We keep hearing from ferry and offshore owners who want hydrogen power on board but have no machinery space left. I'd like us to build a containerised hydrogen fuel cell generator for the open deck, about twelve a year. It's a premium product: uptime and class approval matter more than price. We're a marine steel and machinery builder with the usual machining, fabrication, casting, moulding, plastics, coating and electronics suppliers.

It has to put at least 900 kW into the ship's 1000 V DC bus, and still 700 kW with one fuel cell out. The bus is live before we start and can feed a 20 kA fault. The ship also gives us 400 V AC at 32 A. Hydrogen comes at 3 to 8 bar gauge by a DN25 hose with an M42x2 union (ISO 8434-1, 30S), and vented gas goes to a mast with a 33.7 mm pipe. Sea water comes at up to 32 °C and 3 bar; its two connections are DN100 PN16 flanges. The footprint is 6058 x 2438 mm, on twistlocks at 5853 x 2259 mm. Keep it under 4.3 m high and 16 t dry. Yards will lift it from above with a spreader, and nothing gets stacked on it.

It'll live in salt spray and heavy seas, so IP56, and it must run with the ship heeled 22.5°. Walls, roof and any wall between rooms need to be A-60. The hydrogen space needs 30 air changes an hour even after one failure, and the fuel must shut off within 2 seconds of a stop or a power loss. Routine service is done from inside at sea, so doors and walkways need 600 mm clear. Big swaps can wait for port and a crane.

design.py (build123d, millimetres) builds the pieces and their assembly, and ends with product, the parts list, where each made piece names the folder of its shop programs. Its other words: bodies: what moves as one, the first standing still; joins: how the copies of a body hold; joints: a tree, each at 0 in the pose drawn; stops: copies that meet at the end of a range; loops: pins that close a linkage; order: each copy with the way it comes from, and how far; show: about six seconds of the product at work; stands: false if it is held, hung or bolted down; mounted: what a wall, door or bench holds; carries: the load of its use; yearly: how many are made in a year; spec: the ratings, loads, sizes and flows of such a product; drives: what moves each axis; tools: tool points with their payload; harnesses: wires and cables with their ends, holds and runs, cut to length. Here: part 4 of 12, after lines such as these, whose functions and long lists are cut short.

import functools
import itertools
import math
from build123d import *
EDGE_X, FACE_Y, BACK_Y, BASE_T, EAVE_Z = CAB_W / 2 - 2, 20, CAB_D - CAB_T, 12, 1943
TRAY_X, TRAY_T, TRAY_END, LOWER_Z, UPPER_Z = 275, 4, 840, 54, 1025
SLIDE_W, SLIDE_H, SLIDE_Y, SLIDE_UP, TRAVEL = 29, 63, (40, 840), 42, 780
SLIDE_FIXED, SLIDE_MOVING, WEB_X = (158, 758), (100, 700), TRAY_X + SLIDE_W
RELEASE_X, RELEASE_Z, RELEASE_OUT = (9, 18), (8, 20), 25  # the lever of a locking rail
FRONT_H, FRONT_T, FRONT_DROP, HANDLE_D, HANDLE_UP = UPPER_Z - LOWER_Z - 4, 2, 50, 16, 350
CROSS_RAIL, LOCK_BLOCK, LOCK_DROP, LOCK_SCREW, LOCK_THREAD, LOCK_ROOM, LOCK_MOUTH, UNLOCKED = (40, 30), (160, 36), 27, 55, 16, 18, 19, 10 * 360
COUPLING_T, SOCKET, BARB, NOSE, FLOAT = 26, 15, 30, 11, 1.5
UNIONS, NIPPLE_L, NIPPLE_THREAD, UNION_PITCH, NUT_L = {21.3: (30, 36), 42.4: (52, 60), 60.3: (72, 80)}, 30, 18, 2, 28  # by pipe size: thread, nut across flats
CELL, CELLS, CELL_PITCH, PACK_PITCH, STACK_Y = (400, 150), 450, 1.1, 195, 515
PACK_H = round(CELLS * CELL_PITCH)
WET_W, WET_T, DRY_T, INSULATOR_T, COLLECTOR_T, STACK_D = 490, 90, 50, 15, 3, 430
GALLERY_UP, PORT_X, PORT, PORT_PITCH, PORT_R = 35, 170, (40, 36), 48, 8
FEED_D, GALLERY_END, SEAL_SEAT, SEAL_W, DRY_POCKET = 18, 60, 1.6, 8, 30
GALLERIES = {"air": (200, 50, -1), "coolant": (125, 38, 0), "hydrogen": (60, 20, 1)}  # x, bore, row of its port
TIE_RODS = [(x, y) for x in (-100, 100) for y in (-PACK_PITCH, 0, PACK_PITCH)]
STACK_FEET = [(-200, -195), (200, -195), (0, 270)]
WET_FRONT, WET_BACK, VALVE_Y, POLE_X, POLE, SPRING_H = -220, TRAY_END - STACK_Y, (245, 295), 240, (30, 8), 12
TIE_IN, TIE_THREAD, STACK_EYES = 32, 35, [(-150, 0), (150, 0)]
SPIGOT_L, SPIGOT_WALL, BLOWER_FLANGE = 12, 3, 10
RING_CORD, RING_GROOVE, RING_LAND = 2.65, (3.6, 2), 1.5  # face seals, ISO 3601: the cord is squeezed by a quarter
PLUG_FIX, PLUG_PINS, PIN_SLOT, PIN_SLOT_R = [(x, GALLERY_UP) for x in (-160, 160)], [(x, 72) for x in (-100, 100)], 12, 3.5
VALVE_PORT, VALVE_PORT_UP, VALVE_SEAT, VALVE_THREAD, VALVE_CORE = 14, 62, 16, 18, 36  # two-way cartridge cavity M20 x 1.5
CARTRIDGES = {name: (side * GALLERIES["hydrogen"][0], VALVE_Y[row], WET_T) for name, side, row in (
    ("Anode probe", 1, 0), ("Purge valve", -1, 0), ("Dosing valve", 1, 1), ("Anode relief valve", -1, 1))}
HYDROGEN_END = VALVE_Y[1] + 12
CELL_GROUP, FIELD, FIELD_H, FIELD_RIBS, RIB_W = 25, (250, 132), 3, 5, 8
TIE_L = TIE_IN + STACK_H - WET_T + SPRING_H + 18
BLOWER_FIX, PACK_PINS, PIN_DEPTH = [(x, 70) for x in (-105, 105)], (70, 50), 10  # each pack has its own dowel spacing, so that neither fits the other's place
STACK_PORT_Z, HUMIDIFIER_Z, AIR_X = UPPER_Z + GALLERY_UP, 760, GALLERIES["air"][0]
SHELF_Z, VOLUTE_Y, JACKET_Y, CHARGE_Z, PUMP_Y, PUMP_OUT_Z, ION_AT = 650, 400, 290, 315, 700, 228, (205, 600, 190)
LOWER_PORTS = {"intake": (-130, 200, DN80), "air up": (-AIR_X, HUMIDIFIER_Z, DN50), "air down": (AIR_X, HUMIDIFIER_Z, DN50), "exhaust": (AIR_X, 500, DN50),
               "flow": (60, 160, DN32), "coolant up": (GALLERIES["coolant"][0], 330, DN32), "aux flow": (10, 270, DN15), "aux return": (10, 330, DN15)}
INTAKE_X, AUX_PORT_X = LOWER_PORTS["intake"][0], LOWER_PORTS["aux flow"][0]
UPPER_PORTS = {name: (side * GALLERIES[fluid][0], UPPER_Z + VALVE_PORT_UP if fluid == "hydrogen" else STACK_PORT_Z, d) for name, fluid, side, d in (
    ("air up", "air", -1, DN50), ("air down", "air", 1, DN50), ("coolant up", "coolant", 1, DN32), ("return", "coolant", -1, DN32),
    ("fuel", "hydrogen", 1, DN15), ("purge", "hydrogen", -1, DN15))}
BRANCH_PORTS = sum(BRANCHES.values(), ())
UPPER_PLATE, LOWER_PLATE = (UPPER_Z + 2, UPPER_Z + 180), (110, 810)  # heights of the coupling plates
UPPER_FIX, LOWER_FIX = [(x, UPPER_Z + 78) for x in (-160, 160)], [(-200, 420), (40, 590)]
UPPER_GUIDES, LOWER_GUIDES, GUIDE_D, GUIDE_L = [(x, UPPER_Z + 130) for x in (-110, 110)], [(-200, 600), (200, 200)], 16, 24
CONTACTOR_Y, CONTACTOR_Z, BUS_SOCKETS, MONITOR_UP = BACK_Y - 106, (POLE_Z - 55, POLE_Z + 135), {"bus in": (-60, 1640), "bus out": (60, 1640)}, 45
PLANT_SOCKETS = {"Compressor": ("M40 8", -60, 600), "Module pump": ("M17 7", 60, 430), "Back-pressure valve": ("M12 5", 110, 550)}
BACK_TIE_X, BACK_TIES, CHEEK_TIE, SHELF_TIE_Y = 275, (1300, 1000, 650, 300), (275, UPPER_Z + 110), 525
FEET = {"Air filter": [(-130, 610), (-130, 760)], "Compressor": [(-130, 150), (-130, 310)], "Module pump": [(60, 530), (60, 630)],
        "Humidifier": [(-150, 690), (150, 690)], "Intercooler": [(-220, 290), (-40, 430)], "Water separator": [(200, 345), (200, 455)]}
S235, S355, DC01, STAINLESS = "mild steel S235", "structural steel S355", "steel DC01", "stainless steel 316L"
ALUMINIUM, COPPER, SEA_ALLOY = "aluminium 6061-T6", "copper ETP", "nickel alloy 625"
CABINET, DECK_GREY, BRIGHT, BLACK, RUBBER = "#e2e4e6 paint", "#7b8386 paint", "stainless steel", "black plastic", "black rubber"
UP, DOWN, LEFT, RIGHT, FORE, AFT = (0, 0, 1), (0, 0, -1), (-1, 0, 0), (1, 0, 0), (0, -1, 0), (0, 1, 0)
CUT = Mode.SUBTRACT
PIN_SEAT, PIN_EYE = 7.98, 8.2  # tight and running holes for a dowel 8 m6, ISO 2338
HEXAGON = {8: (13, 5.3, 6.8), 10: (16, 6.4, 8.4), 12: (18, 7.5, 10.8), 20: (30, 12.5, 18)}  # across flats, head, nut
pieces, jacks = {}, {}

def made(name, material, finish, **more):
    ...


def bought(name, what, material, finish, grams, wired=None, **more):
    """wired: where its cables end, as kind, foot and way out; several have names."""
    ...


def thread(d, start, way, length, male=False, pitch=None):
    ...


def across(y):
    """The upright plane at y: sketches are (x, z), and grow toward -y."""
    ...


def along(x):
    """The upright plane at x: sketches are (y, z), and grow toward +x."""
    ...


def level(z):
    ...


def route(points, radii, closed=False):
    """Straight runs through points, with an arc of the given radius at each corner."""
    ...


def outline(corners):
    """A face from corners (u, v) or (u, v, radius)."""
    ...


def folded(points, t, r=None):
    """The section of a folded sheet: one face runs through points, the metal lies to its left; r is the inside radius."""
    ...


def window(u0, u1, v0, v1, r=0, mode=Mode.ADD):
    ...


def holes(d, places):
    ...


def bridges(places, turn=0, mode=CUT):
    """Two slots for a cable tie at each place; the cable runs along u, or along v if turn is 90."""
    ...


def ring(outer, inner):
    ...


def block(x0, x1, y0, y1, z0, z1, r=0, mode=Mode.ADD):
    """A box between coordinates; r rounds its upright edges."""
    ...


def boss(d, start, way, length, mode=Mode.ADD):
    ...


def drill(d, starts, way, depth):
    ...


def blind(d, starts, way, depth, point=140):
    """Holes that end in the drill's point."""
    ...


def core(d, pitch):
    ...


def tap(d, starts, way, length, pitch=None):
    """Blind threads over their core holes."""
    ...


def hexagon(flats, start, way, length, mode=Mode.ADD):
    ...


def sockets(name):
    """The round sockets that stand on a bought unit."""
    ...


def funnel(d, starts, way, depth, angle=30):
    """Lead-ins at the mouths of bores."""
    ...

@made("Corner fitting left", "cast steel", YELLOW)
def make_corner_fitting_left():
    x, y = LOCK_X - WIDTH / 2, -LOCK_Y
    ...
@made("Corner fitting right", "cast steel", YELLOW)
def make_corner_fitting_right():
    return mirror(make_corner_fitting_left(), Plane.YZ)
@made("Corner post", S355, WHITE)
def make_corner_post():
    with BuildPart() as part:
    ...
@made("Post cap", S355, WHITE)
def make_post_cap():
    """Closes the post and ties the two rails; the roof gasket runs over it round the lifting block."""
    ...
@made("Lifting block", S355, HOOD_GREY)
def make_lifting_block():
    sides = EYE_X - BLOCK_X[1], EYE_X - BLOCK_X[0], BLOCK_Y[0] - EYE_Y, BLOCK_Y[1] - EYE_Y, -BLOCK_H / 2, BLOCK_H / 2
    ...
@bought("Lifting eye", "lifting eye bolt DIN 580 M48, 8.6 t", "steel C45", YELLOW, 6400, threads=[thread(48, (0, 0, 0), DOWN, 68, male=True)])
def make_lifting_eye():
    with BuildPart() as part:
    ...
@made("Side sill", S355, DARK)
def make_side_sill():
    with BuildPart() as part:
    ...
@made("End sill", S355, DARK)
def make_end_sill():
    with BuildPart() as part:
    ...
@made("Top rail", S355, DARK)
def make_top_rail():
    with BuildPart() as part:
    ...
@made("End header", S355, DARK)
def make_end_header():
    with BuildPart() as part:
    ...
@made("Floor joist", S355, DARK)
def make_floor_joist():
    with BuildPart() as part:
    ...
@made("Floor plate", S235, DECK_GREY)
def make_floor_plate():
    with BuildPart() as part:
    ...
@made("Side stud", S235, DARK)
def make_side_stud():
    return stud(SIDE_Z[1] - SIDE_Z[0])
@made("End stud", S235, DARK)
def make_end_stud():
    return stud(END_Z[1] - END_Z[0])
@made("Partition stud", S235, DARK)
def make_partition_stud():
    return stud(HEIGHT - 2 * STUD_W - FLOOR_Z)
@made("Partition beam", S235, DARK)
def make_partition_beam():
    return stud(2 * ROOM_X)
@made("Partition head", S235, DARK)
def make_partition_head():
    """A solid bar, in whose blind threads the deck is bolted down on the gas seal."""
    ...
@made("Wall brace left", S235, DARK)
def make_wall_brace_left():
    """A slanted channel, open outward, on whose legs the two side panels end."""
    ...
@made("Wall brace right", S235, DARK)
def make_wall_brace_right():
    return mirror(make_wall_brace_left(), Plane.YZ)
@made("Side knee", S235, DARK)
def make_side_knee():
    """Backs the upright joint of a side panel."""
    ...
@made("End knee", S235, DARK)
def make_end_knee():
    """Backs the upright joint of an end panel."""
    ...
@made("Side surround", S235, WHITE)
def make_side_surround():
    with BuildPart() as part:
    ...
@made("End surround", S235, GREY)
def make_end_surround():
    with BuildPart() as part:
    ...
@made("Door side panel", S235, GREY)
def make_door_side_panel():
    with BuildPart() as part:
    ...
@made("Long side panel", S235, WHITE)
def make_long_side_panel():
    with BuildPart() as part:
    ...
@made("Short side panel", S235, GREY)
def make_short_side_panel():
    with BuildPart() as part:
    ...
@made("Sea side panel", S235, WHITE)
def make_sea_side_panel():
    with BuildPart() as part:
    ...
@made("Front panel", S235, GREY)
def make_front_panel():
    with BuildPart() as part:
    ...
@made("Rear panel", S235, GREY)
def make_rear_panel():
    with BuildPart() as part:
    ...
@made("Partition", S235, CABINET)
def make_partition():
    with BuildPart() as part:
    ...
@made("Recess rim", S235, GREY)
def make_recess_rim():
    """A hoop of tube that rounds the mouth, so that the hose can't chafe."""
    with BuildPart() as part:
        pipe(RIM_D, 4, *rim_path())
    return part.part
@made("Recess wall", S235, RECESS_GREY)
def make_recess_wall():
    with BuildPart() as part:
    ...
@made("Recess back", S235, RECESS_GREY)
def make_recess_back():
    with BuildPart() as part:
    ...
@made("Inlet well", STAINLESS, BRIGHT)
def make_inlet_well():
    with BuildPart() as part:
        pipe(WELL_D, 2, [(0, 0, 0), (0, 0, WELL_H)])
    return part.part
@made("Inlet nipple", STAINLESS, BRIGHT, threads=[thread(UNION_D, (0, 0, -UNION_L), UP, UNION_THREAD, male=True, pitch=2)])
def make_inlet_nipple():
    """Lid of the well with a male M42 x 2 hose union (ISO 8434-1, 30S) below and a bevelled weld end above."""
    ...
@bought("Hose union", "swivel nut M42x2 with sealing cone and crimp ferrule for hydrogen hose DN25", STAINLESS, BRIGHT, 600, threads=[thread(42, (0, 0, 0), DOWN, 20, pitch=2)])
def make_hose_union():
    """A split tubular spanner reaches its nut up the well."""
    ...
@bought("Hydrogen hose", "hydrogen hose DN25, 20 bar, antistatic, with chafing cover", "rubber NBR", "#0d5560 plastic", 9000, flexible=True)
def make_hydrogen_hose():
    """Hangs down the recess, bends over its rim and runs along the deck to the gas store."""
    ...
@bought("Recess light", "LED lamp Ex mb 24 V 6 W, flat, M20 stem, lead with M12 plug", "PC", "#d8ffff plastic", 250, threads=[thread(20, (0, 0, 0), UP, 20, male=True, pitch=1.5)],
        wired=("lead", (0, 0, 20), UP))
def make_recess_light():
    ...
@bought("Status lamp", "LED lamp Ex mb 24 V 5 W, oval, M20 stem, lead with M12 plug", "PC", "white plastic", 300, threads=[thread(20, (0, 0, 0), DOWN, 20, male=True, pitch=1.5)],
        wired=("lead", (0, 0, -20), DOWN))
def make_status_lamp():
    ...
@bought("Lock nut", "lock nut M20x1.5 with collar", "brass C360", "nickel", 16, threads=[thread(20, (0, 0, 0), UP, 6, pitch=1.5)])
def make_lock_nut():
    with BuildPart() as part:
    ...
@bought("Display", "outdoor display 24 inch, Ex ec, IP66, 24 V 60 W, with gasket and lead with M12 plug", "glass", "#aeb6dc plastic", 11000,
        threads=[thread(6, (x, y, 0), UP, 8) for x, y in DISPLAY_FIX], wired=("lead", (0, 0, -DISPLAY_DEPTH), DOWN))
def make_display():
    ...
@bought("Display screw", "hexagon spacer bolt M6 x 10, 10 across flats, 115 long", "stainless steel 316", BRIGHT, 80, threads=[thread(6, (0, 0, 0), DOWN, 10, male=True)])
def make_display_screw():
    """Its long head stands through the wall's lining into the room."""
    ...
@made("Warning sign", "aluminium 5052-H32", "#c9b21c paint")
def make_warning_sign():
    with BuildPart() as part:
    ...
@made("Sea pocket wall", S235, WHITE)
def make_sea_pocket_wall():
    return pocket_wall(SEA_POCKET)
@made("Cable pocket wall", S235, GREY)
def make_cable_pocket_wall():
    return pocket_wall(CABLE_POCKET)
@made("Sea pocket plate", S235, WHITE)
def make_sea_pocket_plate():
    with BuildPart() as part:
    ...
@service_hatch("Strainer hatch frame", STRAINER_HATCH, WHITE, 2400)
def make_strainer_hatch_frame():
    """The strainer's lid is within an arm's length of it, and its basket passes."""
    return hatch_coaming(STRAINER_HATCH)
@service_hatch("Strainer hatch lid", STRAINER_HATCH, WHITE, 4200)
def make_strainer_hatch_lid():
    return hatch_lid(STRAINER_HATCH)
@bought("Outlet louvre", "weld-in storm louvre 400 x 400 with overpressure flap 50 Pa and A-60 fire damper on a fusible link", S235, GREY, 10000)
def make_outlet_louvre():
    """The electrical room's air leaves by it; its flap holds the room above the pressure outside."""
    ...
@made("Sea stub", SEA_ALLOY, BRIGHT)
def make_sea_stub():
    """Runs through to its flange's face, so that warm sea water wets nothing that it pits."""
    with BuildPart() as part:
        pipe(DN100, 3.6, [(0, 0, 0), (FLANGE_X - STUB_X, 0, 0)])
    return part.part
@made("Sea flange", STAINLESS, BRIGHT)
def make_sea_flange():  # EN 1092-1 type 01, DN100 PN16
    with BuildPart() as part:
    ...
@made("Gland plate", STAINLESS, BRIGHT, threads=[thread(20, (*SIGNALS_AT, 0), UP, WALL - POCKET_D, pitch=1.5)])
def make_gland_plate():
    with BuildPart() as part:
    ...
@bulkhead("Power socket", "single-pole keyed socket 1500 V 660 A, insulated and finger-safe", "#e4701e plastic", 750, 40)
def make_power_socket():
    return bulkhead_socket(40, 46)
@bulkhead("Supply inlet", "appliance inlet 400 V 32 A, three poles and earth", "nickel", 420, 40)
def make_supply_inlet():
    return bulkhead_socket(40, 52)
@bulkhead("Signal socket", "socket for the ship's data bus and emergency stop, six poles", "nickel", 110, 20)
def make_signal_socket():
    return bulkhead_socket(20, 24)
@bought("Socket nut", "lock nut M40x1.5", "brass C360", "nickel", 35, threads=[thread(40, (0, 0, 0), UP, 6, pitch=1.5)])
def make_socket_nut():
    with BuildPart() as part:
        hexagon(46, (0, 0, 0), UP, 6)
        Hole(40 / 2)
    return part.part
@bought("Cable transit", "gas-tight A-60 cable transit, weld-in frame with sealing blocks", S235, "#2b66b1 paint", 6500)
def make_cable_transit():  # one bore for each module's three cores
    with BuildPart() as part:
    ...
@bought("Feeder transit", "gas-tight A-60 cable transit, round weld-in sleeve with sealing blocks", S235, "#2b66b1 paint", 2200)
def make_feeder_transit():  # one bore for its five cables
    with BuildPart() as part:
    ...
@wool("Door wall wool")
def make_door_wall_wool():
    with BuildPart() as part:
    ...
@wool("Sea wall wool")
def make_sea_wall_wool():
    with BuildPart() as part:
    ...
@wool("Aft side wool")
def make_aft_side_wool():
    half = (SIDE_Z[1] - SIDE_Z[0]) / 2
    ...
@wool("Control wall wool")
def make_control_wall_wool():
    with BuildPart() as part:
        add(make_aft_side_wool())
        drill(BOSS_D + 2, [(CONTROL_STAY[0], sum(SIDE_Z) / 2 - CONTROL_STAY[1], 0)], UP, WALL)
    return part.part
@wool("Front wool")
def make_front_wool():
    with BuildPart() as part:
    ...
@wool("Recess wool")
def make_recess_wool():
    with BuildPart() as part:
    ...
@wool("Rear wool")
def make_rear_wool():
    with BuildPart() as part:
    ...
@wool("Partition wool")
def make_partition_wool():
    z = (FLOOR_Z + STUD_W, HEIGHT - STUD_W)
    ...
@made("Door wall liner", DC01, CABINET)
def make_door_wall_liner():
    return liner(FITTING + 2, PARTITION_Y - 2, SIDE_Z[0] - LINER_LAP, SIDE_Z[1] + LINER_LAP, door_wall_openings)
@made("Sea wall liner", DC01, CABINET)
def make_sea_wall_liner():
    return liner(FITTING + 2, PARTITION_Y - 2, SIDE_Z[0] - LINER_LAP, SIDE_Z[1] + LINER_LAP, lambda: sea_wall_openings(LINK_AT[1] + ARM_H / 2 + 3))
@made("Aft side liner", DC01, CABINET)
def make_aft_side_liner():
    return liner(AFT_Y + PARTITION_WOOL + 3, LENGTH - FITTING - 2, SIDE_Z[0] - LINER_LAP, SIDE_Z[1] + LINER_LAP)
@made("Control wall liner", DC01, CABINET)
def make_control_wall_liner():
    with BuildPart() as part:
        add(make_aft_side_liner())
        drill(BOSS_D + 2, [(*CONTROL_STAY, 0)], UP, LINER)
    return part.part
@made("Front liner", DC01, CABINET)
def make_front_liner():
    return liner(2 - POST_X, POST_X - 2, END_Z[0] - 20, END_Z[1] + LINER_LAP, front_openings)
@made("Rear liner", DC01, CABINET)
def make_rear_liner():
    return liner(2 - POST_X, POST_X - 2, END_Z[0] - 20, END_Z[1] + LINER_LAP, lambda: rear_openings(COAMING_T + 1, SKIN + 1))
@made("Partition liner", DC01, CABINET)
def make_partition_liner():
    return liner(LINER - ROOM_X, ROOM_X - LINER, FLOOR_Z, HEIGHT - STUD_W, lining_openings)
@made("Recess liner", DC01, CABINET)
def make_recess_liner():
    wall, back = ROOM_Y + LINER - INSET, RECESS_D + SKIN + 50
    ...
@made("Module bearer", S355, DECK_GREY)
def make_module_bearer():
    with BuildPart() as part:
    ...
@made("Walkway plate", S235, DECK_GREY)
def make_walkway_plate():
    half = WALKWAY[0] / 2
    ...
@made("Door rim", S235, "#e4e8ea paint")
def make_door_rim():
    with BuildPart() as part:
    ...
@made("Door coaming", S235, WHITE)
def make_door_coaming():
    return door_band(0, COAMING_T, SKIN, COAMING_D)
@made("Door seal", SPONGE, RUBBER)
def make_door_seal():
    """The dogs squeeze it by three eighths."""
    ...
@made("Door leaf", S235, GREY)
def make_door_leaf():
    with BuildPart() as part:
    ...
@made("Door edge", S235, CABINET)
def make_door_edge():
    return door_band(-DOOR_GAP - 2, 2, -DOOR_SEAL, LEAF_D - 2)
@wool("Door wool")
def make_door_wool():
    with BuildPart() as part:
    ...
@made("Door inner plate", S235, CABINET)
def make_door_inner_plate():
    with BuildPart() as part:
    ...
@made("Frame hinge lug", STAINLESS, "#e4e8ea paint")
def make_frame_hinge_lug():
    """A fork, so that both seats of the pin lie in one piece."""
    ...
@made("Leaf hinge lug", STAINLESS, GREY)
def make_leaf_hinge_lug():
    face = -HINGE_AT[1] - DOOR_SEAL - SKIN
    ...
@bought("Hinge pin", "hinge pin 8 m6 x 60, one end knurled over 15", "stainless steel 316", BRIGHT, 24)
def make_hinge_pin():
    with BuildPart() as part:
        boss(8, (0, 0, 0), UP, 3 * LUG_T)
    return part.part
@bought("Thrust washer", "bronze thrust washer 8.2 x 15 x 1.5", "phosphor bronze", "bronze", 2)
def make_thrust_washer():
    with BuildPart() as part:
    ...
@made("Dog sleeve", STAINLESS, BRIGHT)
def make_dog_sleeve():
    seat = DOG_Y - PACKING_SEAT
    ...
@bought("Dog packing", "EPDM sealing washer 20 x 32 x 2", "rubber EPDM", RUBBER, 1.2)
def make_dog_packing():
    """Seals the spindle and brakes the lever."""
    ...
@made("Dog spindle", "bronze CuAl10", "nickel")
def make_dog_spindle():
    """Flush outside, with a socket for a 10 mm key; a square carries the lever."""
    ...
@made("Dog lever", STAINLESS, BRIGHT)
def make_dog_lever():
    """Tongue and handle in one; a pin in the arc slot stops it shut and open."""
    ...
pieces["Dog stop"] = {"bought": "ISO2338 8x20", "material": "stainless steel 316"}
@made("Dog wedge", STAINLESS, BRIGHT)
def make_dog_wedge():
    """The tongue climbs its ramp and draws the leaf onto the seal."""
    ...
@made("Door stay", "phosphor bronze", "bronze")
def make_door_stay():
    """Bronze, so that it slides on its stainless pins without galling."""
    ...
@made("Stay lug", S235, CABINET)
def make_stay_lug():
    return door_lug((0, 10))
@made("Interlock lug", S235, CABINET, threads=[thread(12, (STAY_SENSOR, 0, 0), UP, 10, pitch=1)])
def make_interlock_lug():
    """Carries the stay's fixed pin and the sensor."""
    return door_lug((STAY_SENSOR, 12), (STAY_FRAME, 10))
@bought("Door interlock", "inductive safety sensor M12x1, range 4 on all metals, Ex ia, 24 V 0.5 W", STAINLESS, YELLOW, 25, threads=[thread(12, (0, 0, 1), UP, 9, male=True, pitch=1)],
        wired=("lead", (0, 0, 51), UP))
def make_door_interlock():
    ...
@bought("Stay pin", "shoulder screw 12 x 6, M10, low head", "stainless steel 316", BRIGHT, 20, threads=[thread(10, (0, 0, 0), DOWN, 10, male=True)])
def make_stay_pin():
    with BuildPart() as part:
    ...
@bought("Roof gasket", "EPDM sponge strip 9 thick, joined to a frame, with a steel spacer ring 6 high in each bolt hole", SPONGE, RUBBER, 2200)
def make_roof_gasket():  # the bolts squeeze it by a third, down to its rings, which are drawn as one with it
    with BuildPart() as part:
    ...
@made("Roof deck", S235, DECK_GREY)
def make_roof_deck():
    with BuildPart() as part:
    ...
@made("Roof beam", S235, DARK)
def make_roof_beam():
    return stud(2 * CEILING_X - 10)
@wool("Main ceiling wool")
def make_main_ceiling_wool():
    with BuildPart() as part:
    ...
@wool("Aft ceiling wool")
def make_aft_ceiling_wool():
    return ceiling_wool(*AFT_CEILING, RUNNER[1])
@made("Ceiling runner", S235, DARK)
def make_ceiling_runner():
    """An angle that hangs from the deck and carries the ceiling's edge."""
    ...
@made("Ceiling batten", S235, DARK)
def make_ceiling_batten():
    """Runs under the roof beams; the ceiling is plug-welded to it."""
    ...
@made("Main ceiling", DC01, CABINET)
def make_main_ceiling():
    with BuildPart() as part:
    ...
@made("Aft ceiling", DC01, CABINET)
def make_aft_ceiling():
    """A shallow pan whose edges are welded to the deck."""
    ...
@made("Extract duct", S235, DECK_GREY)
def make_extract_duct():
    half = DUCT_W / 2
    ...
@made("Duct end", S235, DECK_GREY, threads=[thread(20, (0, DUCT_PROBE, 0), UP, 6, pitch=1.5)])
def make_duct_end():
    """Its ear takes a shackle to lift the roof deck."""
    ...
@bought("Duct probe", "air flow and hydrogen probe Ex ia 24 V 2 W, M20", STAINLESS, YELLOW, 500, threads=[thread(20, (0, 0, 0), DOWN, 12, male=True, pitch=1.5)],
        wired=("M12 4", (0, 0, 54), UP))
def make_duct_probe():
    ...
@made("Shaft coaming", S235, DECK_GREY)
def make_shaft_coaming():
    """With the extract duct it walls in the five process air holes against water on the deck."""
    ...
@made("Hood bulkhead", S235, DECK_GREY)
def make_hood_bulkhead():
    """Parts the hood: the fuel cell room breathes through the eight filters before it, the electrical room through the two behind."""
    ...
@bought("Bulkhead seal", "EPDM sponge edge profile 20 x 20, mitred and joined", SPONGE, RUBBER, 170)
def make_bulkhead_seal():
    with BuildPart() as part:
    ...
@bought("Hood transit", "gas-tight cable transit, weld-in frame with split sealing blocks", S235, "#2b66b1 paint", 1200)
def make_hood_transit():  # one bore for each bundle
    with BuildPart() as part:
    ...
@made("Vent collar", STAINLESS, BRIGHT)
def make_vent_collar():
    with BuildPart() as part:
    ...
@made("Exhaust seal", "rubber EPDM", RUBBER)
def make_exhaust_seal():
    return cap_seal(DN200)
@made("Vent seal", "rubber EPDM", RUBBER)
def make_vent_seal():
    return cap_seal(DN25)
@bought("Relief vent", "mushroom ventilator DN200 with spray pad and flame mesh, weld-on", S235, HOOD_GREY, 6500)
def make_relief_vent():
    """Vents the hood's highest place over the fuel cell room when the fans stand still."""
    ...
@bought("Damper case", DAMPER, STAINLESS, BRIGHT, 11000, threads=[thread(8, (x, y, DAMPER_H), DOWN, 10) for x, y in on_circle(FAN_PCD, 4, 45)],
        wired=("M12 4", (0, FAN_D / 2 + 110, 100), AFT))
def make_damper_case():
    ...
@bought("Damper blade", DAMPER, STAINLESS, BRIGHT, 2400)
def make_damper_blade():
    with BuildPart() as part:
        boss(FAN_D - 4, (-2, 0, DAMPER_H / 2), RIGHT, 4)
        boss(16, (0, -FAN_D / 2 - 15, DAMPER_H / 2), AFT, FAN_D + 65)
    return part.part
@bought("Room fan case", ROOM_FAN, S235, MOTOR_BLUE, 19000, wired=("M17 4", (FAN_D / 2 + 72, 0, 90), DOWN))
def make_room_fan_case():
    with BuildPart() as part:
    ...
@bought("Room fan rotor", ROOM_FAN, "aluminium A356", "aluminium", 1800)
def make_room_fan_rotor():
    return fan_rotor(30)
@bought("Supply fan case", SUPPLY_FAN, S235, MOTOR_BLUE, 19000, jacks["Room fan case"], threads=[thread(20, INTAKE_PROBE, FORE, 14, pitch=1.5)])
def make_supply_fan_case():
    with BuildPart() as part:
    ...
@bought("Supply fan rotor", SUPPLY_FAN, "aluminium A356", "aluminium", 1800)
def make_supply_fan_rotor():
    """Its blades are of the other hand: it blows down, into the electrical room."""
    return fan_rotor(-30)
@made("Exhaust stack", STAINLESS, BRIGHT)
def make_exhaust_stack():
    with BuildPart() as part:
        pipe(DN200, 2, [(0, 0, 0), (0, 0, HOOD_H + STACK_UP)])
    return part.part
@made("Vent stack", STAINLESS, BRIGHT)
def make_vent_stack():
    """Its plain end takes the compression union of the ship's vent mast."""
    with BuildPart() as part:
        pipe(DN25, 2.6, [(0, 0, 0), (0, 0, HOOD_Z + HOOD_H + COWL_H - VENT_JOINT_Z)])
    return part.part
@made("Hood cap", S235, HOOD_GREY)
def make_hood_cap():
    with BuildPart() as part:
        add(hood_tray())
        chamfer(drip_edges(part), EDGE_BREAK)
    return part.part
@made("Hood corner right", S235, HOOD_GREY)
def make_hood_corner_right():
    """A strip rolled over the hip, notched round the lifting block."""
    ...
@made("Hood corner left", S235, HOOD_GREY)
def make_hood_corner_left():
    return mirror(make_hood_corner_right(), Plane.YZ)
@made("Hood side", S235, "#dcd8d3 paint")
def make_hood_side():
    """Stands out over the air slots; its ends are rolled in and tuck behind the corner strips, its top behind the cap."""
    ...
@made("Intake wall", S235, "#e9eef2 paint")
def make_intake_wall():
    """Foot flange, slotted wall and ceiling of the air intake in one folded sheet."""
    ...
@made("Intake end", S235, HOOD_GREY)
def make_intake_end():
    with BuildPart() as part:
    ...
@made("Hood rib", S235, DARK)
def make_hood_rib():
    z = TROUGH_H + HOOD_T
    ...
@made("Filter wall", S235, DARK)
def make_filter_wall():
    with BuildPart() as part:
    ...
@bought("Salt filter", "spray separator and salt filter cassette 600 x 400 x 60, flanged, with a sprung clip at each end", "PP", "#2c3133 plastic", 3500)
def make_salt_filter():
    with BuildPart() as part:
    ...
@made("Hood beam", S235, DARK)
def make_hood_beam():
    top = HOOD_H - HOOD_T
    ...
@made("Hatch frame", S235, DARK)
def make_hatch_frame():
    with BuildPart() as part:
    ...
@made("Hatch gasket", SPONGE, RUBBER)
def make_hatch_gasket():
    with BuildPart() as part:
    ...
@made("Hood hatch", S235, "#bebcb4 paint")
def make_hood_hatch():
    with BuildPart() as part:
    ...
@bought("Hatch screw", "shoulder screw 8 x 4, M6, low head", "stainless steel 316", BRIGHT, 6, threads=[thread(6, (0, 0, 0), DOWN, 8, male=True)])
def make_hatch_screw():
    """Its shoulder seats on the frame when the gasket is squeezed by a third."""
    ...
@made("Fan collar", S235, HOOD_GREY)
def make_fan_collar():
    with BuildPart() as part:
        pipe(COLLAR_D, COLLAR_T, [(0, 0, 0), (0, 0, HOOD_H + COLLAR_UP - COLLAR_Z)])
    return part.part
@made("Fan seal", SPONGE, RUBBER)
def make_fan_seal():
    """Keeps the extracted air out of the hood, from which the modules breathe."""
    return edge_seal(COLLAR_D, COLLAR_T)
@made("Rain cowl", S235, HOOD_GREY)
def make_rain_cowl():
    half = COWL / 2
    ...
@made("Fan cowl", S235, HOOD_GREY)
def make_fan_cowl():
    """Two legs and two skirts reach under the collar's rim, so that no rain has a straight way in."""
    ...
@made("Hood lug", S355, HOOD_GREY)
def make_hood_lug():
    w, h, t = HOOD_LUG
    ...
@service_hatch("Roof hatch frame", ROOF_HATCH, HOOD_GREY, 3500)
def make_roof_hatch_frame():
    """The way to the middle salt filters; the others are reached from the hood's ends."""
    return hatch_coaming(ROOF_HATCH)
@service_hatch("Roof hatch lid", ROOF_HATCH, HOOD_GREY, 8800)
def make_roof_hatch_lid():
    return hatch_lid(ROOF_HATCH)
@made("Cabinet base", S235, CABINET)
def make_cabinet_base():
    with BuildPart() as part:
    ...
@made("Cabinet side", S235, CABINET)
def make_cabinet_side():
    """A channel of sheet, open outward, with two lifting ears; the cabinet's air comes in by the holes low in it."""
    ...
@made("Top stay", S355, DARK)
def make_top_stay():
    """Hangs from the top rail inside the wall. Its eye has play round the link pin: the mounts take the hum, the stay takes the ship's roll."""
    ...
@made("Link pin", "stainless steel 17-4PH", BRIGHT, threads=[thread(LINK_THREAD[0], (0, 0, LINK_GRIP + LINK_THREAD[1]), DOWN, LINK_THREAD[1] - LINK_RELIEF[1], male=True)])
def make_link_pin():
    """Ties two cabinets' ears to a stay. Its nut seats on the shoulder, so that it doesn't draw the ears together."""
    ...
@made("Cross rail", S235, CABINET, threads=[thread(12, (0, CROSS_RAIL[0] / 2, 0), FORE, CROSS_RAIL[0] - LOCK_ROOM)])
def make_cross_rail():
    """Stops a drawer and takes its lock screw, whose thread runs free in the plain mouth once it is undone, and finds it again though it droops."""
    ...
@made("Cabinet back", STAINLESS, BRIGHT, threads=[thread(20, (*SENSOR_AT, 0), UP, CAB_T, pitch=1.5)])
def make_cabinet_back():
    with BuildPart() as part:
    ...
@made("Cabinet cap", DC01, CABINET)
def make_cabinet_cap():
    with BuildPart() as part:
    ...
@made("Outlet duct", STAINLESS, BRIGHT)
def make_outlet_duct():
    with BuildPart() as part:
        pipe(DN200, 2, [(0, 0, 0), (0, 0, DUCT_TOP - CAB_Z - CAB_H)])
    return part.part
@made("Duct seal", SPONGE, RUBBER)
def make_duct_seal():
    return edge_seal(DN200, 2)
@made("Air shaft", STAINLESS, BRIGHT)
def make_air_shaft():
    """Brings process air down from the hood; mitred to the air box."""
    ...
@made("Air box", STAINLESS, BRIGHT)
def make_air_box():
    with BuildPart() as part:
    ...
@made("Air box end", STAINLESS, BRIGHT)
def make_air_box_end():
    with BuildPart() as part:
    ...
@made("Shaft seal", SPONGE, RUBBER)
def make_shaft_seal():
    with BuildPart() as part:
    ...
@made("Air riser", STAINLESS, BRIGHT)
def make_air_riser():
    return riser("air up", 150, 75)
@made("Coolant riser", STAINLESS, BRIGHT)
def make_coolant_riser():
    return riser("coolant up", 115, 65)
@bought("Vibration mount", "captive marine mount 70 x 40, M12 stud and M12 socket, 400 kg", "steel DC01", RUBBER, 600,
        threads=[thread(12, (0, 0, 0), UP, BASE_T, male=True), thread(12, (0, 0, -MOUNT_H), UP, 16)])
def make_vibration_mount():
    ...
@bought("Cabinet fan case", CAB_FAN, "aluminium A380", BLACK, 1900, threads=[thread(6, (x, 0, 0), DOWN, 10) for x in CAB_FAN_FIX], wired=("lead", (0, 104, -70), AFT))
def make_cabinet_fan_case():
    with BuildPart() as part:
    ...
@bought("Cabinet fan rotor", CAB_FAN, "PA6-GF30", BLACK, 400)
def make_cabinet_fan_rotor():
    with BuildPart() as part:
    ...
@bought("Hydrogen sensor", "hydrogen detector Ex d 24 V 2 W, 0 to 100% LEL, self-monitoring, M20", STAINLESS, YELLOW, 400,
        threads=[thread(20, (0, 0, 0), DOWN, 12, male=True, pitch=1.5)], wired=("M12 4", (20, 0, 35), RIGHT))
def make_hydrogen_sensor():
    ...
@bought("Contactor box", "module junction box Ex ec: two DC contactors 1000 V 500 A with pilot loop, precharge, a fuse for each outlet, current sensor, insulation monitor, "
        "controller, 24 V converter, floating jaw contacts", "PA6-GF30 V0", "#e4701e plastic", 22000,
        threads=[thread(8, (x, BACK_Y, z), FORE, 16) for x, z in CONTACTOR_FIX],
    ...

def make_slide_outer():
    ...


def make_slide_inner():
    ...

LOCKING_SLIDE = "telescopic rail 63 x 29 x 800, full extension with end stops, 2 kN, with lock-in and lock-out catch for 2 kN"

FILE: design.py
@bought("Locking slide outer", LOCKING_SLIDE, "steel C45", "zinc steel", 5900, threads=pieces["Slide outer"]["threads"])
def make_locking_slide_outer():
    return make_slide_outer()


@bought("Locking slide inner", LOCKING_SLIDE, "steel C45", "zinc steel", 4750, threads=pieces["Slide inner"]["threads"])
def make_locking_slide_inner():
    """Its sprung catch holds the drawer out, and holds it in with the 12 of play that part its couplings, until a thumb presses the lever down."""
    with BuildPart() as part:
        add(make_slide_inner())
        block(*RELEASE_X, -RELEASE_OUT, SLIDE_Y[0], *RELEASE_Z)
    return part.part


def tray(cheek, toe, fixings, hole, tie=None):
    """A folded tray; from the toe on, its sides rise to brace the drawer's front."""
    with BuildPart() as part:
        with BuildSketch(across(TRAY_END)):
            add(folded([(-TRAY_X, cheek), (-TRAY_X, -TRAY_T), (TRAY_X, -TRAY_T), (TRAY_X, cheek)], TRAY_T))
        extrude(amount=TRAY_END - FRONT_T)
        with BuildSketch(Plane.YZ):
            add(outline([(50, cheek), (toe, 80), (TRAY_END, 80), (TRAY_END, cheek)]))
        extrude(amount=TRAY_X, both=True, mode=CUT)
        drill(9, [(-TRAY_X, y, SLIDE_UP) for y in SLIDE_MOVING], RIGHT, 2 * TRAY_X)
        drill(hole, [(x, y, 0) for x, y in fixings], DOWN, TRAY_T)
        if tie:
            with BuildSketch(along(-TRAY_X)):
                bridges([tie], mode=Mode.ADD)
            extrude(amount=TRAY_T, mode=CUT)
    return part.part


@made("Stack tray", S235, DECK_GREY)
def make_stack_tray():
    return tray(380, 340, [(x, STACK_Y + y) for x, y in STACK_FEET], 11, (CHEEK_TIE[0], CHEEK_TIE[1] - UPPER_Z))


@made("Plant tray", S235, DECK_GREY)
def make_plant_tray():
    return tray(480, 80, FEET["Air filter"] + FEET["Compressor"] + FEET["Module pump"], 9)


@made("Plant shelf", S235, DECK_GREY)
def make_plant_shelf():
    """Two ears, welded to the tray's sides, take the thrust of the couplings."""
    ear, tip = TRAY_X - TRAY_T, SHELF_Z - 180
    with BuildPart() as part:
        with BuildSketch(Plane.YZ):
            add(folded([(TRAY_END, LOWER_Z), (TRAY_END, SHELF_Z), (FRONT_T, SHELF_Z)], TRAY_T))
        extrude(amount=TRAY_X - 15, both=True)
        with BuildSketch(across(FRONT_T)):
            add(folded([(ear, tip), (ear, SHELF_Z), (-ear, SHELF_Z), (-ear, tip)], TRAY_T))
        extrude(amount=-48)
        for x, z, d in LOWER_PORTS.values():
            if z < SHELF_Z:
                drill(d + 16, [(x, TRAY_END, z)], FORE, TRAY_T)
        drill(9, [(x, TRAY_END, z) for x, z in LOWER_FIX], FORE, TRAY_T)
        drill(9, [(x, y, SHELF_Z) for x, y in FEET["Humidifier"] + FEET["Intercooler"] + FEET["Water separator"]], DOWN, TRAY_T)
        drill(76, [(x, VOLUTE_Y, SHELF_Z) for x in (-AIR_X, AIR_X)], DOWN, TRAY_T)
        drill(36, [(x, JACKET_Y, SHELF_Z) for x in (INTAKE_X, AUX_PORT_X)], DOWN, TRAY_T)
        block(-200, 200, 60, 200, SHELF_Z - TRAY_T, SHELF_Z, r=25, mode=CUT)
        for kind, x, z in PLANT_SOCKETS.values():
            drill(int(kind[1:3]) + 10, [(x, TRAY_END, z)], FORE, TRAY_T)
        drill(36, [(PLANT_SOCKETS["Back-pressure valve"][1], SHELF_TIE_Y, SHELF_Z)], DOWN, TRAY_T)
        with BuildSketch(level(SHELF_Z)):
            bridges([(PLANT_SOCKETS["Compressor"][1], SHELF_TIE_Y)], 90, Mode.ADD)
        extrude(amount=-TRAY_T, mode=CUT)
    return part.part


@made("Drawer front", DC01, CABINET)
def make_drawer_front():
    with BuildPart() as part:
        with BuildSketch():
            add(folded([(-EDGE_X, FACE_Y - 1), (-EDGE_X, 0), (EDGE_X, 0), (EDGE_X, FACE_Y - 1)], FRONT_T))
        extrude(amount=FRONT_H)
        drill(13.5, [(0, 0, FRONT_DROP - LOCK_DROP)], AFT, FRONT_T)
        with BuildSketch(across(FRONT_T)), Locations((TRAY_X, FRONT_DROP + SLIDE_UP)):
            window(RELEASE_X[0] - 1, RELEASE_X[1] + 1, RELEASE_Z[0] - 10, RELEASE_Z[1] + 2, 2)  # for the rail's lever
        extrude(amount=FRONT_T, mode=CUT)
    return part.part


@made("Drawer handle", STAINLESS, BRIGHT)
def make_drawer_handle():
    """Its feet stand over the tray's sides."""
    x = TRAY_X - TRAY_T / 2
    with BuildPart() as part:
        with BuildSketch(Plane.XZ):
            with Locations((-x, 0)):
                Circle(HANDLE_D / 2)
        sweep(path=route([(-x, 0, 0), (-x, -50, 0), (x, -50, 0), (x, 0, 0)], [25] * 4))
    return part.part

@made("Lock block", S235, CABINET, threads=[thread(12, (0, FRONT_T, -LOCK_DROP), AFT, FACE_Y - FRONT_T)])
def make_lock_block():
    """Welded under the tray, and clamped to the cross rail; its own thread only keeps the screw captive."""
    length, height = LOCK_BLOCK
    with BuildPart() as part:
        block(-length / 2, length / 2, FRONT_T, FACE_Y, -TRAY_T - height, -TRAY_T)
        drill(12, [(0, FRONT_T, -LOCK_DROP)], AFT, FACE_Y)
    return part.part


@bought("Lock screw", f"captive screw M12 x {LOCK_SCREW}, waisted shank DIN 7964, hexagon head with serrated flange", "stainless steel 316", BRIGHT, 60,
        threads=[thread(12, (0, 0, -LOCK_SCREW), UP, LOCK_THREAD, male=True)])
def make_lock_screw():
    """Draws the drawer into its couplings, and holds it against their 2.2 kN and the ship's roll. As it is undone, their valve springs push the drawer after it."""
    with BuildPart() as part:
        hexagon(HEXAGON[12][0], (0, 0, 0), UP, 12)
        boss(26, (0, 0, 0), UP, 2)
        boss(9, (0, 0, 0), DOWN, LOCK_SCREW)
        boss(12, (0, 0, -LOCK_SCREW), UP, LOCK_THREAD)
    return part.part


def coupling_plate(ports, heights, y, nose=0, barbs=()):
    """One half of a multi-coupling: a plate with a passage for each port."""
    with BuildSketch(across(y + COUPLING_T)) as face:
        window(-250, 250, *heights, 20)
    extrude(face.sketch, amount=COUPLING_T)
    for port, (x, z, d) in ports.items():
        if nose:
            boss(d, (x, y + COUPLING_T, z), AFT, nose)
        if port in barbs:
            boss(round(d), (x, y, z), FORE, BARB)
        drill(math.floor(d - 7), [(x, y - BARB, z)], AFT, BARB + COUPLING_T + nose)


def guide_pins(guides):
    """Their cones centre the drawer before its nozzles enter their seals."""
    for x, z in guides:
        boss(GUIDE_D - 0.1, (x, TRAY_END + COUPLING_T, z), AFT, GUIDE_L / 2)
        add(Solid.make_cone((GUIDE_D - 0.1) / 2, GUIDE_D / 4, GUIDE_L / 2, Plane((x, TRAY_END + COUPLING_T + GUIDE_L / 2, z), z_dir=AFT)))


def nipples(ports):
    """Place, thread and bore of the nipples that stand out through the cabinet's back for the branch hoses."""
    return [(x, z, UNIONS[d][0], math.floor(d - 7)) for port, (x, z, d) in ports.items() if port in BRANCH_PORTS]


def socket_threads(ports, fixings):
    return ([thread(8, (x, BACK_Y, z), FORE, 16) for x, z in fixings]
            + [thread(size, (x, BACK_Y + NIPPLE_L, z), FORE, NIPPLE_THREAD, male=True, pitch=UNION_PITCH) for x, z, size, _ in nipples(ports)])


def fixed_coupling(name, ports, heights, fixings, guides):
    """Each socket is an insert that floats in the plate and centres on its nozzle; the guide pins have the same play."""
    face = BACK_Y - COUPLING_T
    with BuildPart() as part:
        coupling_plate(ports, heights, face)
        for port, (x, z, d) in ports.items():
            if port not in BRANCH_PORTS:
                drill(d + 0.2, [(x, BACK_Y, z)], FORE, SOCKET)
            drill(d + 0.2, [(x, face, z)], AFT, 8)
            funnel(d + 0.2, [(x, face, z)], AFT, FLOAT, 45)
        for x, z, size, bore in nipples(ports):
            boss(size, (x, BACK_Y, z), AFT, NIPPLE_L)
            drill(bore, [(x, BACK_Y, z)], AFT, NIPPLE_L)
        drill(8, [(x, BACK_Y, z) for x, z in fixings], FORE, 16)
        drill(GUIDE_D + 2 * FLOAT, [(x, BACK_Y, z) for x, z in guides], FORE, COUPLING_T)
        sockets(name)
    return part.part


STACK_COUPLING = "multi-coupling plate, 6 floating self-sealing ports with EPDM O-rings, 10 bar, floating contacts for 1000 V 10 A, signals and a pilot that breaks first"
PLANT_COUPLING = "multi-coupling plate, 8 floating ports with EPDM O-rings, coolant ports self-sealing, 6 bar, floating contacts for 1000 V 60 A, 10 A and signals"
MONITOR_Z = UPPER_Z + WET_T + INSULATOR_T + MONITOR_UP


@bought("Stack socket plate", STACK_COUPLING + ", socket half", ALUMINIUM, "aluminium", 6000, threads=socket_threads(UPPER_PORTS, UPPER_FIX),
        wired={"small drive": ("M17 7", (-30, BACK_Y - 14, UPPER_PLATE[1]), UP), "stack signals": ("M17 9", (30, BACK_Y - 14, UPPER_PLATE[1]), UP)})
def make_stack_socket_plate():
    return fixed_coupling("Stack socket plate", UPPER_PORTS, UPPER_PLATE, UPPER_FIX, UPPER_GUIDES)


@bought("Plant socket plate", PLANT_COUPLING + ", socket half", ALUMINIUM, "aluminium", 22000, threads=socket_threads(LOWER_PORTS, LOWER_FIX),
        wired=("lead", (225, BACK_Y - 12, LOWER_PLATE[1]), UP))
def make_plant_socket_plate():
    return fixed_coupling("Plant socket plate", LOWER_PORTS, LOWER_PLATE, LOWER_FIX, LOWER_GUIDES)


@bought("Stack plug plate", STACK_COUPLING + ", plug half", ALUMINIUM, "aluminium", 6000,
        wired={"blower": ("M17 7", (-228, TRAY_END, MONITOR_Z), FORE), "fore pack": ("M12 5", (234, TRAY_END, MONITOR_Z), FORE), "aft pack": ("M12 5", (204, TRAY_END, MONITOR_Z), FORE),
               **{unit: (kind, (x, TRAY_END + 13, UPPER_PLATE[1]), UP) for unit, kind, x in (("Dosing valve", "M12 4", 165), ("Purge valve", "M12 4", -165), ("Anode probe", "M12 5", 215))}})
def make_stack_plug_plate():
    """Two dowels place it on the wet end plate. Each port seals on that flat face by a captive O-ring, drawn pressed flat in its groove."""
    width, depth = RING_GROOVE
    with BuildPart() as part:
        coupling_plate(UPPER_PORTS, UPPER_PLATE, TRAY_END, NOSE)
        for x, z, bore in back_ports():
            mouth, middle = (x, TRAY_END, UPPER_Z + z), bore + 2 * RING_LAND + width
            boss(middle, mouth, AFT, 3 * depth)  # the passage ends in the gallery's bore
            drill(bore, [mouth], AFT, 3 * depth)
            with BuildSketch(Plane(mouth, z_dir=AFT)):
                ring(middle + width, middle + RING_CORD)
                ring(middle - RING_CORD, middle - width)
            extrude(amount=depth, mode=CUT)
        for x, z in PLUG_PINS:
            boss(8, (x, TRAY_END, UPPER_Z + z), FORE, PIN_DEPTH - 1)
        chamfer(part.edges().group_by(Axis.Y)[0], 1)
        drill(9, [(x, TRAY_END, UPPER_Z + z) for x, z in PLUG_FIX], AFT, COUPLING_T)
        drill(15, [(x, TRAY_END + 4, UPPER_Z + z) for x, z in PLUG_FIX], AFT, COUPLING_T)
        guide_pins(UPPER_GUIDES)
        sockets("Stack plug plate")
    return part.part


@bought("Plant plug plate", PLANT_COUPLING + ", plug half", ALUMINIUM, "aluminium", 22000, threads=[thread(8, (x, TRAY_END, z), AFT, 16) for x, z in LOWER_FIX],
        wired={unit: (kind, (x, TRAY_END, z), FORE) for unit, (kind, x, z) in PLANT_SOCKETS.items()})
def make_plant_plug_plate():
    with BuildPart() as part:
        coupling_plate(LOWER_PORTS, LOWER_PLATE, TRAY_END, NOSE, ("exhaust", "flow", "coolant up", "aux flow", "aux return"))
        drill(8, [(x, TRAY_END, z) for x, z in LOWER_FIX], AFT, 16)
        guide_pins(LOWER_GUIDES)
        sockets("Plant plug plate")
    return part.part


# ---- Twin stack: two packs of cells in series between common end plates, about its middle

PACKS = (-PACK_PITCH / 2, PACK_PITCH / 2)


def cell_ports(y):
    return [(side * PORT_X, y + row * PORT_PITCH) for side in (-1, 1) for row in (-1, 0, 1)]


def feeds():
    """Each way from a gallery up to a pack's port: the riser's x, y and bore, and the ends of the pocket over it."""
    return [(side * x, y + side * row * PORT_PITCH, min(bore - 2, 32), sorted((side * min(x - 18, PORT_X - PORT[0] / 2), side * max(x + 18, PORT_X + PORT[0] / 2))))
            for x, bore, row in GALLERIES.values() for side in (-1, 1) for y in PACKS]


def gallery_run(fluid):
    """The face that a gallery is drilled from, its way and its depth."""
    return (WET_FRONT, AFT, HYDROGEN_END - WET_FRONT) if fluid == "hydrogen" else (WET_BACK, FORE, WET_BACK - WET_FRONT - GALLERY_END)


def back_ports():
    """x, z and bore of the six ports in the wet end plate's back."""
    return [(side * x, *((VALVE_PORT_UP, VALVE_PORT) if fluid == "hydrogen" else (GALLERY_UP, bore))) for fluid, (x, bore, _) in GALLERIES.items() for side in (-1, 1)]


def blower_ports():
    x, bore, _ = GALLERIES["hydrogen"]
    return [(side * x, GALLERY_UP, bore) for side in (-1, 1)]


def pack_pins():
    return [(side * x, y) for x, y in zip(PACK_PINS, PACKS) for side in (-1, 1)]


def seal_field(by):
    """The port gasket's seat: a pad round each three pockets, tied by strips."""
    (outer, _, _), _, (inner, _, _) = GALLERIES.values()
    x0, x1, half, tie = inner - 18 - SEAL_W - by, outer + 18 + SEAL_W + by, PORT_PITCH + PORT[1] / 2 + SEAL_W + by, 10 + by
    near, far = PACKS[1] - half, PACKS[1] + half
    quarter = [(x0 + 2 * tie, near, 8 - by), (x1, near, 10 + by), (x1, far, 10 + by), (x0, far, 10 + by), (x0, tie, 8 - by)]
    side = [(x, -y, r) for x, y, r in quarter[::-1]] + quarter
    return outline(side + [(-x, -y, r) for x, y, r in side])


@made("Wet end plate", "G10 laminate", "#7fa37a plastic", threads=[*[thread(10, (x, y, WET_T), DOWN, TIE_IN + 3) for x, y in TIE_RODS],
                                                                   *[thread(20, at, DOWN, VALVE_THREAD, pitch=1.5) for at in CARTRIDGES.values()]])
def make_wet_end_plate():
    """Six drilled galleries feed air, coolant and hydrogen to both packs through milled pockets. It insulates: the coolant runs 280 from the cells to the first metal.

    The two for hydrogen run from the blower to four cartridge seats. The fuel port reaches the dosing valve; the purge port reaches the relief and the purge valve."""
    valves = list(CARTRIDGES.values())
    with BuildPart() as part:
        block(-WET_W / 2, WET_W / 2, WET_FRONT, WET_BACK, 0, WET_T)
        for fluid, (x, bore, _) in GALLERIES.items():
            mouth, way, depth = gallery_run(fluid)
            drill(bore, [(side * x, mouth, GALLERY_UP) for side in (-1, 1)], way, depth)
        with BuildSketch(level(WET_T)):
            add(seal_field(0.5))
        extrude(amount=-SEAL_SEAT, mode=CUT)
        for x, y, bore, ends in feeds():
            block(*ends, y - PORT[1] / 2, y + PORT[1] / 2, WET_T - FEED_D, WET_T, r=PORT_R, mode=CUT)
            drill(bore, [(x, y, GALLERY_UP)], UP, WET_T)
        drill(20, valves, DOWN, VALVE_THREAD)
        blind(core(20, 1.5), valves, DOWN, VALVE_CORE, point=118)
        drill(VALVE_SEAT, valves, DOWN, WET_T - GALLERY_UP)
        for x, y, _ in (CARTRIDGES["Dosing valve"], CARTRIDGES["Purge valve"]):
            drill(VALVE_PORT, [(x, WET_BACK, VALVE_PORT_UP)], FORE, WET_BACK - y)
        for x, z, bore in blower_ports():
            drill(bore + 2 * SPIGOT_WALL, [(x, WET_FRONT, z)], AFT, SPIGOT_L)
        with BuildSketch(across(WET_BACK)):  # a hole and a slot for the plug plate's dowels
            with Locations(PLUG_PINS[0]):
                Circle(PIN_EYE / 2)
            with Locations(PLUG_PINS[1]):
                RectangleRounded(PIN_SLOT, PIN_EYE, PIN_SLOT_R)
        extrude(amount=PIN_DEPTH, mode=CUT)
        tap(10, [(x, y, WET_T) for x, y in TIE_RODS], DOWN, TIE_IN + 3)
        tap(10, [(x, y, 0) for x, y in STACK_FEET], UP, 24)
        tap(8, [(x, WET_BACK, z) for x, z in PLUG_FIX], FORE, 16)
        tap(8, [(x, WET_FRONT, z) for x, z in BLOWER_FIX], AFT, 16)
    return part.part


@made("Port gasket", "rubber FKM", RUBBER)
def make_port_gasket():
    """Parts the three fluids under the insulator. Its lands are narrow, so that the tie rods squeeze it by a fifth."""
    half = PORT[1] / 2 + SEAL_W
    with BuildPart() as part:
        with BuildSketch():
            Rectangle(100, STACK_D)
            for _, y, _, (x0, x1) in feeds():
                window(x0 - SEAL_W, x1 + SEAL_W, y - half, y + half)
            add(seal_field(0), mode=Mode.INTERSECT)
            for _, y, _, ends in feeds():
                window(*ends, y - PORT[1] / 2, y + PORT[1] / 2, PORT_R, CUT)
        extrude(amount=2)
    return part.part


def bridge_shape(by):
    x, y, neck = 140 + by, PACKS[1] + CELL[1] / 2 - 5 + by, PACKS[1] - CELL[1] / 2 + 5 - by
    half = [(x, -y, 8 + by), (x, -neck, 8 + by), (70 + by, -neck, 8 - by), (70 + by, neck, 8 - by), (x, neck, 8 + by), (x, y, 8 + by)]
    return outline(half + [(-u, -v, r) for u, v, r in half])


def collector_shape(by, tip):
    x, y, tab = CELL[0] / 2 - 5 + by, CELL[1] / 2 - 5 + by, 35 + by
    return outline([(-x, -y, 8 + by), (x, -y, 8 + by), (x, -tab, 8 - by), (tip, -tab, 8 + by), (tip, tab, 8 + by), (x, tab, 8 - by), (x, y, 8 + by), (-x, y, 8 + by)])


def collector_seats():
    return [Pos(0, y) * Rot(0, 0, turn) * collector_shape(0.3, POLE_X + 45) for y, turn in zip(PACKS, (0, 180))]


@made("Lower insulator", "G10 laminate", "#7fa37a plastic")
def make_lower_insulator():
    with BuildPart() as part:
        with BuildSketch():
            Rectangle(WET_W, STACK_D)
            with Locations(*cell_ports(PACKS[0]), *cell_ports(PACKS[1])):
                RectangleRounded(*PORT, PORT_R, mode=CUT)
            holes(11, TIE_RODS)
        extrude(amount=INSULATOR_T)
        drill(8.2, [(x, y, INSULATOR_T) for x, y in pack_pins()], DOWN, PIN_DEPTH)
        with BuildSketch(level(INSULATOR_T)):
            add(bridge_shape(0.3))
        extrude(amount=-COLLECTOR_T, mode=CUT)
    return part.part


@made("Upper insulator", "G10 laminate", "#7fa37a plastic")
def make_upper_insulator():
    with BuildPart() as part:
        with BuildSketch():
            Rectangle(2 * POLE_X + 44, STACK_D)
            holes(11, TIE_RODS)
            holes(9, [(x, y) for x in (-POLE_X, POLE_X) for y in PACKS])
        extrude(amount=INSULATOR_T)
        with BuildSketch():
            add(collector_seats())
        extrude(amount=COLLECTOR_T, mode=CUT)
    return part.part


@made("Bridge collector", COPPER, "gold")
def make_bridge_collector():
    with BuildPart() as part:
        with BuildSketch():
            add(bridge_shape(0))
            holes(8.2, pack_pins())
        extrude(amount=COLLECTOR_T)
    return part.part


@made("Pole collector", COPPER, "gold")
def make_pole_collector():
    with BuildPart() as part:
        with BuildSketch():
            add(collector_shape(0, POLE_X + 18))
            holes(9, [(POLE_X, 0)])
        extrude(amount=COLLECTOR_T)
    return part.part


def flow_field(row):
    """The room of one fluid in a cell: from its port it fans out, runs through straight channels and gathers at the port opposite."""
    x, y, edge = FIELD[0] / 2, FIELD[1] / 2, PORT_X - PORT[0] / 2 - 8
    low, high = (row * PORT_PITCH + side * (PORT[1] / 2 - PORT_R - 1) for side in (-1, 1))
    half = [(x, -y), (edge, low), (PORT_X, low), (PORT_X, high), (edge, high), (x, y)]
    with BuildPart() as part:
        with BuildSketch():
            add(outline(half + [(-u, -v) for u, v in half]))
            with GridLocations(0, FIELD[1] / (FIELD_RIBS + 1), 1, FIELD_RIBS):
                Rectangle(FIELD[0] - 2 * RIB_W, RIB_W, mode=CUT)
        extrude(amount=FIELD_H / 2, both=True)
    return part.part


def cell_pack(pin_x):  # each 25 cells are drawn as one, with a flow field for air, coolant and hydrogen
    with BuildPart() as part:
        with BuildSketch():
            Rectangle(CELL[0] - 4, CELL[1] - 4)
        extrude(amount=PACK_H)
        group = CELL_GROUP * CELL_PITCH
        middles = [(k + 0.5) * group for k in range(CELLS // CELL_GROUP)]
        with Locations(*[(0, 0, z) for z in middles]):
            Box(*CELL, group - 4)
        block(CELL[0] / 2 - 3, CELL[0] / 2 + 20, -40, 40, 20, PACK_H - 40, r=4)
        with BuildSketch():
            with Locations(*cell_ports(0)):
                RectangleRounded(*PORT, PORT_R)
        extrude(amount=PACK_H - 3, mode=CUT)
        for x in (-pin_x, pin_x):  # insulating dowels
            boss(8, (x, 0, 0), DOWN, PIN_DEPTH - 1)
        for _, _, row in GALLERIES.values():
            field = flow_field(row)
            with Locations(*[(0, 0, z + row * group / 4) for z in middles]):
                add(field, mode=CUT)
    return part.part


def cells(name, pole):
    return bought(name, f"PEM fuel cells, pack of {CELLS}, {pole} pole up: stainless bipolar plates 400 x 150 with bead seals, membranes, monitor of cell voltages and "
                  "outlet temperature with discharge resistor, 300 V at 380 A, 450 V open", STAINLESS, "#59616b paint", 42000, ("lead", (CELL[0] / 2 + 12, 40, MONITOR_UP), AFT))


@cells("Cell pack", "plus")
def make_cell_pack():
    return cell_pack(PACK_PINS[0])


@cells("Reversed cell pack", "minus")
def make_reversed_cell_pack():
    return cell_pack(PACK_PINS[1])


@made("Dry end plate", ALUMINIUM, "red anodised aluminium")
def make_dry_end_plate():
    """Two threads take the eye bolts that lift the stack."""
    with BuildPart() as part:
        with BuildSketch():
            RectangleRounded(CELL[0], STACK_D, 12)
            holes(11, TIE_RODS)
        extrude(amount=DRY_T)
        with BuildSketch(level(DRY_T)):
            for x0, x1 in ((-185, -120), (-80, -8), (8, 80), (120, 185)):
                for y in PACKS:
                    window(x0, x1, y - 70, y + 70, 12)
        extrude(amount=-DRY_POCKET, mode=CUT)
        tap(12, [(x, y, DRY_T) for x, y in STACK_EYES], DOWN, 24)
    return part.part


@made("Tie rod", "stainless steel 17-4PH", BRIGHT, threads=[thread(10, (0, 0, z), way, TIE_THREAD, male=True) for z, way in ((0, UP), (TIE_L, DOWN))])
def make_tie_rod():
    with BuildPart() as part:
        boss(10, (0, 0, 0), UP, TIE_L)
        chamfer(part.edges().filter_by(GeomType.CIRCLE), 1)
    return part.part
